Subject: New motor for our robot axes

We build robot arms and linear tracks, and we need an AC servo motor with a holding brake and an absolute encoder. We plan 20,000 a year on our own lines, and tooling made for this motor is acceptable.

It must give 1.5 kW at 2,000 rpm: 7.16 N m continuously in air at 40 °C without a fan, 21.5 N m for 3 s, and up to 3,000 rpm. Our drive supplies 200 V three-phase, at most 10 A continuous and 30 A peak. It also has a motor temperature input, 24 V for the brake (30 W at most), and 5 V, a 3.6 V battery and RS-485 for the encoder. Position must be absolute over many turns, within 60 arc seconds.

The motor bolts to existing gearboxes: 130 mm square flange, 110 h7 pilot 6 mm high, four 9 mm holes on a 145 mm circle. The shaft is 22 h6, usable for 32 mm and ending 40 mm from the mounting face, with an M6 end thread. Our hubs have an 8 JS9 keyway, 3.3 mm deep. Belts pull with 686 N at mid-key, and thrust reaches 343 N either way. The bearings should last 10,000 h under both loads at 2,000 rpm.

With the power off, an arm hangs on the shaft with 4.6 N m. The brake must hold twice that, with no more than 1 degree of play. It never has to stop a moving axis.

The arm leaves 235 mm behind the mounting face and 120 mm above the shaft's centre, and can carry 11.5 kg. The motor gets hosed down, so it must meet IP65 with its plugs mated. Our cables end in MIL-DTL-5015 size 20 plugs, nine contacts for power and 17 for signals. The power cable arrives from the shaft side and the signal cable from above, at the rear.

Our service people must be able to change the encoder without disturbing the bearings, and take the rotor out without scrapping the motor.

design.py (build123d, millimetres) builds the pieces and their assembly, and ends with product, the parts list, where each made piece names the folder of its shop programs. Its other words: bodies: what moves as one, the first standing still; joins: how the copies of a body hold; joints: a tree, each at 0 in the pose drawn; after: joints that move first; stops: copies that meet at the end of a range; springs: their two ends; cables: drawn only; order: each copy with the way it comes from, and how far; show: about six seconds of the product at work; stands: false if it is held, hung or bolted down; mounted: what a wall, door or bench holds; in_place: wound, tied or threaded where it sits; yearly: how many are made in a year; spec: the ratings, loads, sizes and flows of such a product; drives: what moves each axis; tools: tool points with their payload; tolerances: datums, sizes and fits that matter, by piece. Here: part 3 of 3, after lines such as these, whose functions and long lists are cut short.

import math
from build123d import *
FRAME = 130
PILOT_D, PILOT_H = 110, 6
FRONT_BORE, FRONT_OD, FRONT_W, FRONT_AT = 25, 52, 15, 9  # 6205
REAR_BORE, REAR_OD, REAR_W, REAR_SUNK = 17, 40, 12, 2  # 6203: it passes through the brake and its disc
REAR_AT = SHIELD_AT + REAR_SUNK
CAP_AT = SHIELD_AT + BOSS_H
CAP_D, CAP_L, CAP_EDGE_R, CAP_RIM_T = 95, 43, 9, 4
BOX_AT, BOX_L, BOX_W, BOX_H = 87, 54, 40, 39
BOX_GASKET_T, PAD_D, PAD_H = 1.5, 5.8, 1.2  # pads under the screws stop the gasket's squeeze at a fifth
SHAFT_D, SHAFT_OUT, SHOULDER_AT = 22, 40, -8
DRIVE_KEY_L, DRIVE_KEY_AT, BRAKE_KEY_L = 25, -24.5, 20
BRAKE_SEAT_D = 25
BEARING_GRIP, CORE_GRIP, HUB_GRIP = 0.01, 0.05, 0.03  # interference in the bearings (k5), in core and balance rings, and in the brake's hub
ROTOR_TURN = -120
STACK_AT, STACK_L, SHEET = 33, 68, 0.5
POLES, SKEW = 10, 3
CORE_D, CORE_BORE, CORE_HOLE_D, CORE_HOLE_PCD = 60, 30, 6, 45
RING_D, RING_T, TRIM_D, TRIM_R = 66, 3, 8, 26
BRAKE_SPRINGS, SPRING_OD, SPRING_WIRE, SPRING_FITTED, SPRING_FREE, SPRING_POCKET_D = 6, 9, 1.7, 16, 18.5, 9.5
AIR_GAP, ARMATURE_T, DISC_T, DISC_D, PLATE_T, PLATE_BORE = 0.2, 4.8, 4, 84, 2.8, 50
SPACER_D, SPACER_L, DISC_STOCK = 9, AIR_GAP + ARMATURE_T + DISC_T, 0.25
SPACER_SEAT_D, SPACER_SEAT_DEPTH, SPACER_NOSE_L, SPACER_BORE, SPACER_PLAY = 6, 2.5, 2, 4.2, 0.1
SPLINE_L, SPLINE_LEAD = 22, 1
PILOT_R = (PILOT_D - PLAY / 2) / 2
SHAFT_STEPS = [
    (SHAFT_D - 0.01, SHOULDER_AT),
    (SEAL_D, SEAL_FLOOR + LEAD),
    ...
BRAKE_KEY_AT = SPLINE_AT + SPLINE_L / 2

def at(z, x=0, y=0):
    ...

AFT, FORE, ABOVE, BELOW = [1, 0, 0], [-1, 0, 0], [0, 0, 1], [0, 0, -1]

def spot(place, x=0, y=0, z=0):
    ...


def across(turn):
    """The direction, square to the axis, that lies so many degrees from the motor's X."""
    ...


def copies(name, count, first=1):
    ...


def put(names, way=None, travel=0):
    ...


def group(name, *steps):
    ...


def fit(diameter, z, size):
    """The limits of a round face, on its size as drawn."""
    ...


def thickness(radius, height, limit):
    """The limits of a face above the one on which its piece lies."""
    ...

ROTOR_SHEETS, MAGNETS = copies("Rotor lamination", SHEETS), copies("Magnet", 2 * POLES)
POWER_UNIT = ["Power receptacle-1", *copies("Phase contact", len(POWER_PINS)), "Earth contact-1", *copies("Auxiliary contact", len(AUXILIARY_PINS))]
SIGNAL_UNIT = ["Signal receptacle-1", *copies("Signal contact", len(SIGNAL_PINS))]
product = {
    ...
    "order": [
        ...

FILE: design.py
        # the core goes in spread with epoxy; the flange's seat is wiped, and once the set screw is in, the frame is cured standing on its rear end
        put("@stator", FORE, 115),
        put("Stator screw-1", ABOVE, 10),
        group("brake coil", put("Brake bobbin-1"), {"put": ["Brake winding-1"], "in_place": "wound"}),
        # the brake is stacked with its poles up; the free springs lift the plate by 2.5, and its screws then reach 8 into the body
        group("brake", put("Brake body-1"), put("@brake coil", AFT, 20), put("Brake socket-1", AFT, 20), put(copies("Brake spring", BRAKE_SPRINGS), AFT, 20), put(copies("Brake spacer", 3), AFT, 12),
              put("Armature-1", AFT, 15), put("Friction disc-1", AFT, 12), put("Counter plate-1", AFT, 12), put(copies("Spacer screw", 3), AFT, 30)),
        group("rear end", put("Rear shield-1"), put("Frame O-ring-2", FORE, 10), put("@brake", FORE, 15), put(copies("Brake screw", 3), FORE, 45)),
        put("@rear end", AFT, 40),
        put(copies("Shield screw", 4), AFT, 30),
        # core, rings and hub go on warm; the finished rotor is magnetised, and balanced before it takes its rear bearing
        group("rotor", put("Shaft-1"), put("Balance ring-1", AFT, 145), *[put(sheet, AFT, 140) for sheet in ROTOR_SHEETS], put("Balance ring-2", AFT, 70),
              *[put(name, across(ROTOR_TURN + 90 + 360 * (k + 0.5) / POLES), 15) for k, name in enumerate(MAGNETS)], {"put": ["Retaining band-1"], "in_place": "wound"},
              put("Brake key-1", across(ROTOR_TURN + 90), 12), put("Brake hub-1", AFT, 45), put(["Rear bearing inner ring-1", "Rear bearing outer ring-1"], AFT, 25)),
        group("front end", put("Front flange-1"), put(["Front bearing inner ring-1", "Front bearing outer ring-1"], AFT, 30), put("Bearing retainer-1", AFT, 12), put(copies("Retainer screw", 4), AFT, 15),
              put("@rotor", AFT, 80), put("Shaft circlip-1", FORE, 55), put("Shaft seal-1", FORE, 50), put("Frame O-ring-1", AFT, 160)),
        # The rotor goes in between centres, the rear one reaching through the shield, with the brake released at its socket under the window.
        # The rear bearing is 5 into its seat before the hub meets the disc, and the shaft is turned until the teeth enter. It comes out the same way.
        put("@front end", FORE, 165),
        put(copies("Flange screw", 4), FORE, 30),
        put("Wave washer-1", AFT, 12),
        put("Encoder bracket-1", AFT, 12),
        put(copies("Bracket screw", 3), AFT, 25),
        # once the encoder is fast, its angle to the poles is measured and written into its memory
        put(["Encoder body-1", "Encoder shaft-1"], AFT, 25),
        put("Encoder screw-1", AFT, 55),
        put(copies("Tether screw", 3), AFT, 30),
        put("Cap O-ring-1", AFT, 40),
        group("cap", put("Encoder cap-1"), put("Receptacle gasket-2", ABOVE, 8), put(SIGNAL_UNIT, ABOVE, 20), put(copies("Receptacle screw", 4, 5), ABOVE, 30)),
        put("Encoder plug-1", BELOW, 10),
        put("@cap", AFT, 40),
        put(copies("Cap screw", 4), AFT, 50),
        # the receptacle comes wired, with both plugs and the earth tag on its leads, which pass through the box's port
        group("power box", put("Power box-1"), put("Receptacle gasket-1", FORE, 8), put(POWER_UNIT, FORE, 20), put(copies("Receptacle screw", 4), FORE, 30)),
        put("Box gasket-1", ABOVE, 8),
        put("Earth washer-1", ABOVE, 8),
        put("Earth tag-1", ABOVE, 8),
        put("Earth screw-1", ABOVE, 15),
        put(["Phase plug-1", "Brake plug-1"], ABOVE, 25),
        put("@power box", ABOVE, 20),
        put(copies("Box screw", 4), ABOVE, 50),
        put("Drive key-1", across(ROTOR_TURN + 90), 12),
    ],
    "show": [
        {"move": {"brake": AIR_GAP}, "seconds": 0.4},
        {"move": {"shaft": 120}, "seconds": 0.8},
        {"move": {"shaft": 210}, "seconds": 0.7},
        {"move": {"shaft": 1290}, "seconds": 2, "steady": True},
        {"move": {"shaft": 0}, "seconds": 2},
        {"move": {"brake": 0}, "seconds": 0.4},
    ],
    "tolerances": {
        "Front flange": {"features": [fit(2 * PILOT_R, -PILOT_H / 2, [-0.015, 0.02])]},  # 110 h7
        "Shaft": {"features": [
            fit(SHAFT_STEPS[0][0], DRIVE_KEY_AT, [-0.003, 0.01]),  # 22 h6
            fit(FRONT_BORE + BEARING_GRIP, FRONT_AT + FRONT_W / 2, "h5"),
            fit(CORE_BORE + CORE_GRIP, STACK_AT + STACK_L / 2, "js6"),
            fit(BRAKE_SEAT_D + HUB_GRIP, BRAKE_KEY_AT, "js5"),
            fit(REAR_BORE + BEARING_GRIP, REAR_AT + REAR_W / 2, "h5"),
        ]},
        # only their grip holds core, rings and hub on the shaft without play
        "Rotor lamination": {"features": [fit(CORE_BORE, SHEET / 2, [-0.033, 0.033])]},
        "Balance ring": {"features": [fit(CORE_BORE, RING_T / 2, "JS7")]},
        "Brake hub": {"features": [fit(BRAKE_SEAT_D, SPLINE_L / 2, [-0.005, 0.016])]},
        # these three set the brake's air gap
        "Brake spacer": thickness((SPACER_D + SPACER_SEAT_D) / 4, SPACER_L, 0.02),
        "Friction disc": thickness((DISC_D + PLATE_BORE) / 4, DISC_T, 0.02),
        "Armature": thickness((DISC_D + PLATE_BORE) / 4, ARMATURE_T, 0.01),
    },
    "stands": False,
    "mounted": ["Front flange-1"],
    "spec": {
        "grams": 10100,
        "size": [SHAFT_OUT + CAP_AT + CAP_L, FRAME, FRAME + PAD_H + BOX_H],
        "volts": 200,
        "watts": 1500,
        "ip": 65,
        "mates": [["Front flange-1", "PCD 145"], ["Shaft-1", "M6"]],
        "loads": [{"on": "Shaft-1", "newtons": 686, "way": [0, 0, -1], "at": spot(at(DRIVE_KEY_AT))}, {"on": "Shaft-1", "newtons": 343, "way": AFT, "at": spot(at(-SHAFT_OUT))}, {"joint": "shaft", "newton_metres": 21.5}],
    },
}
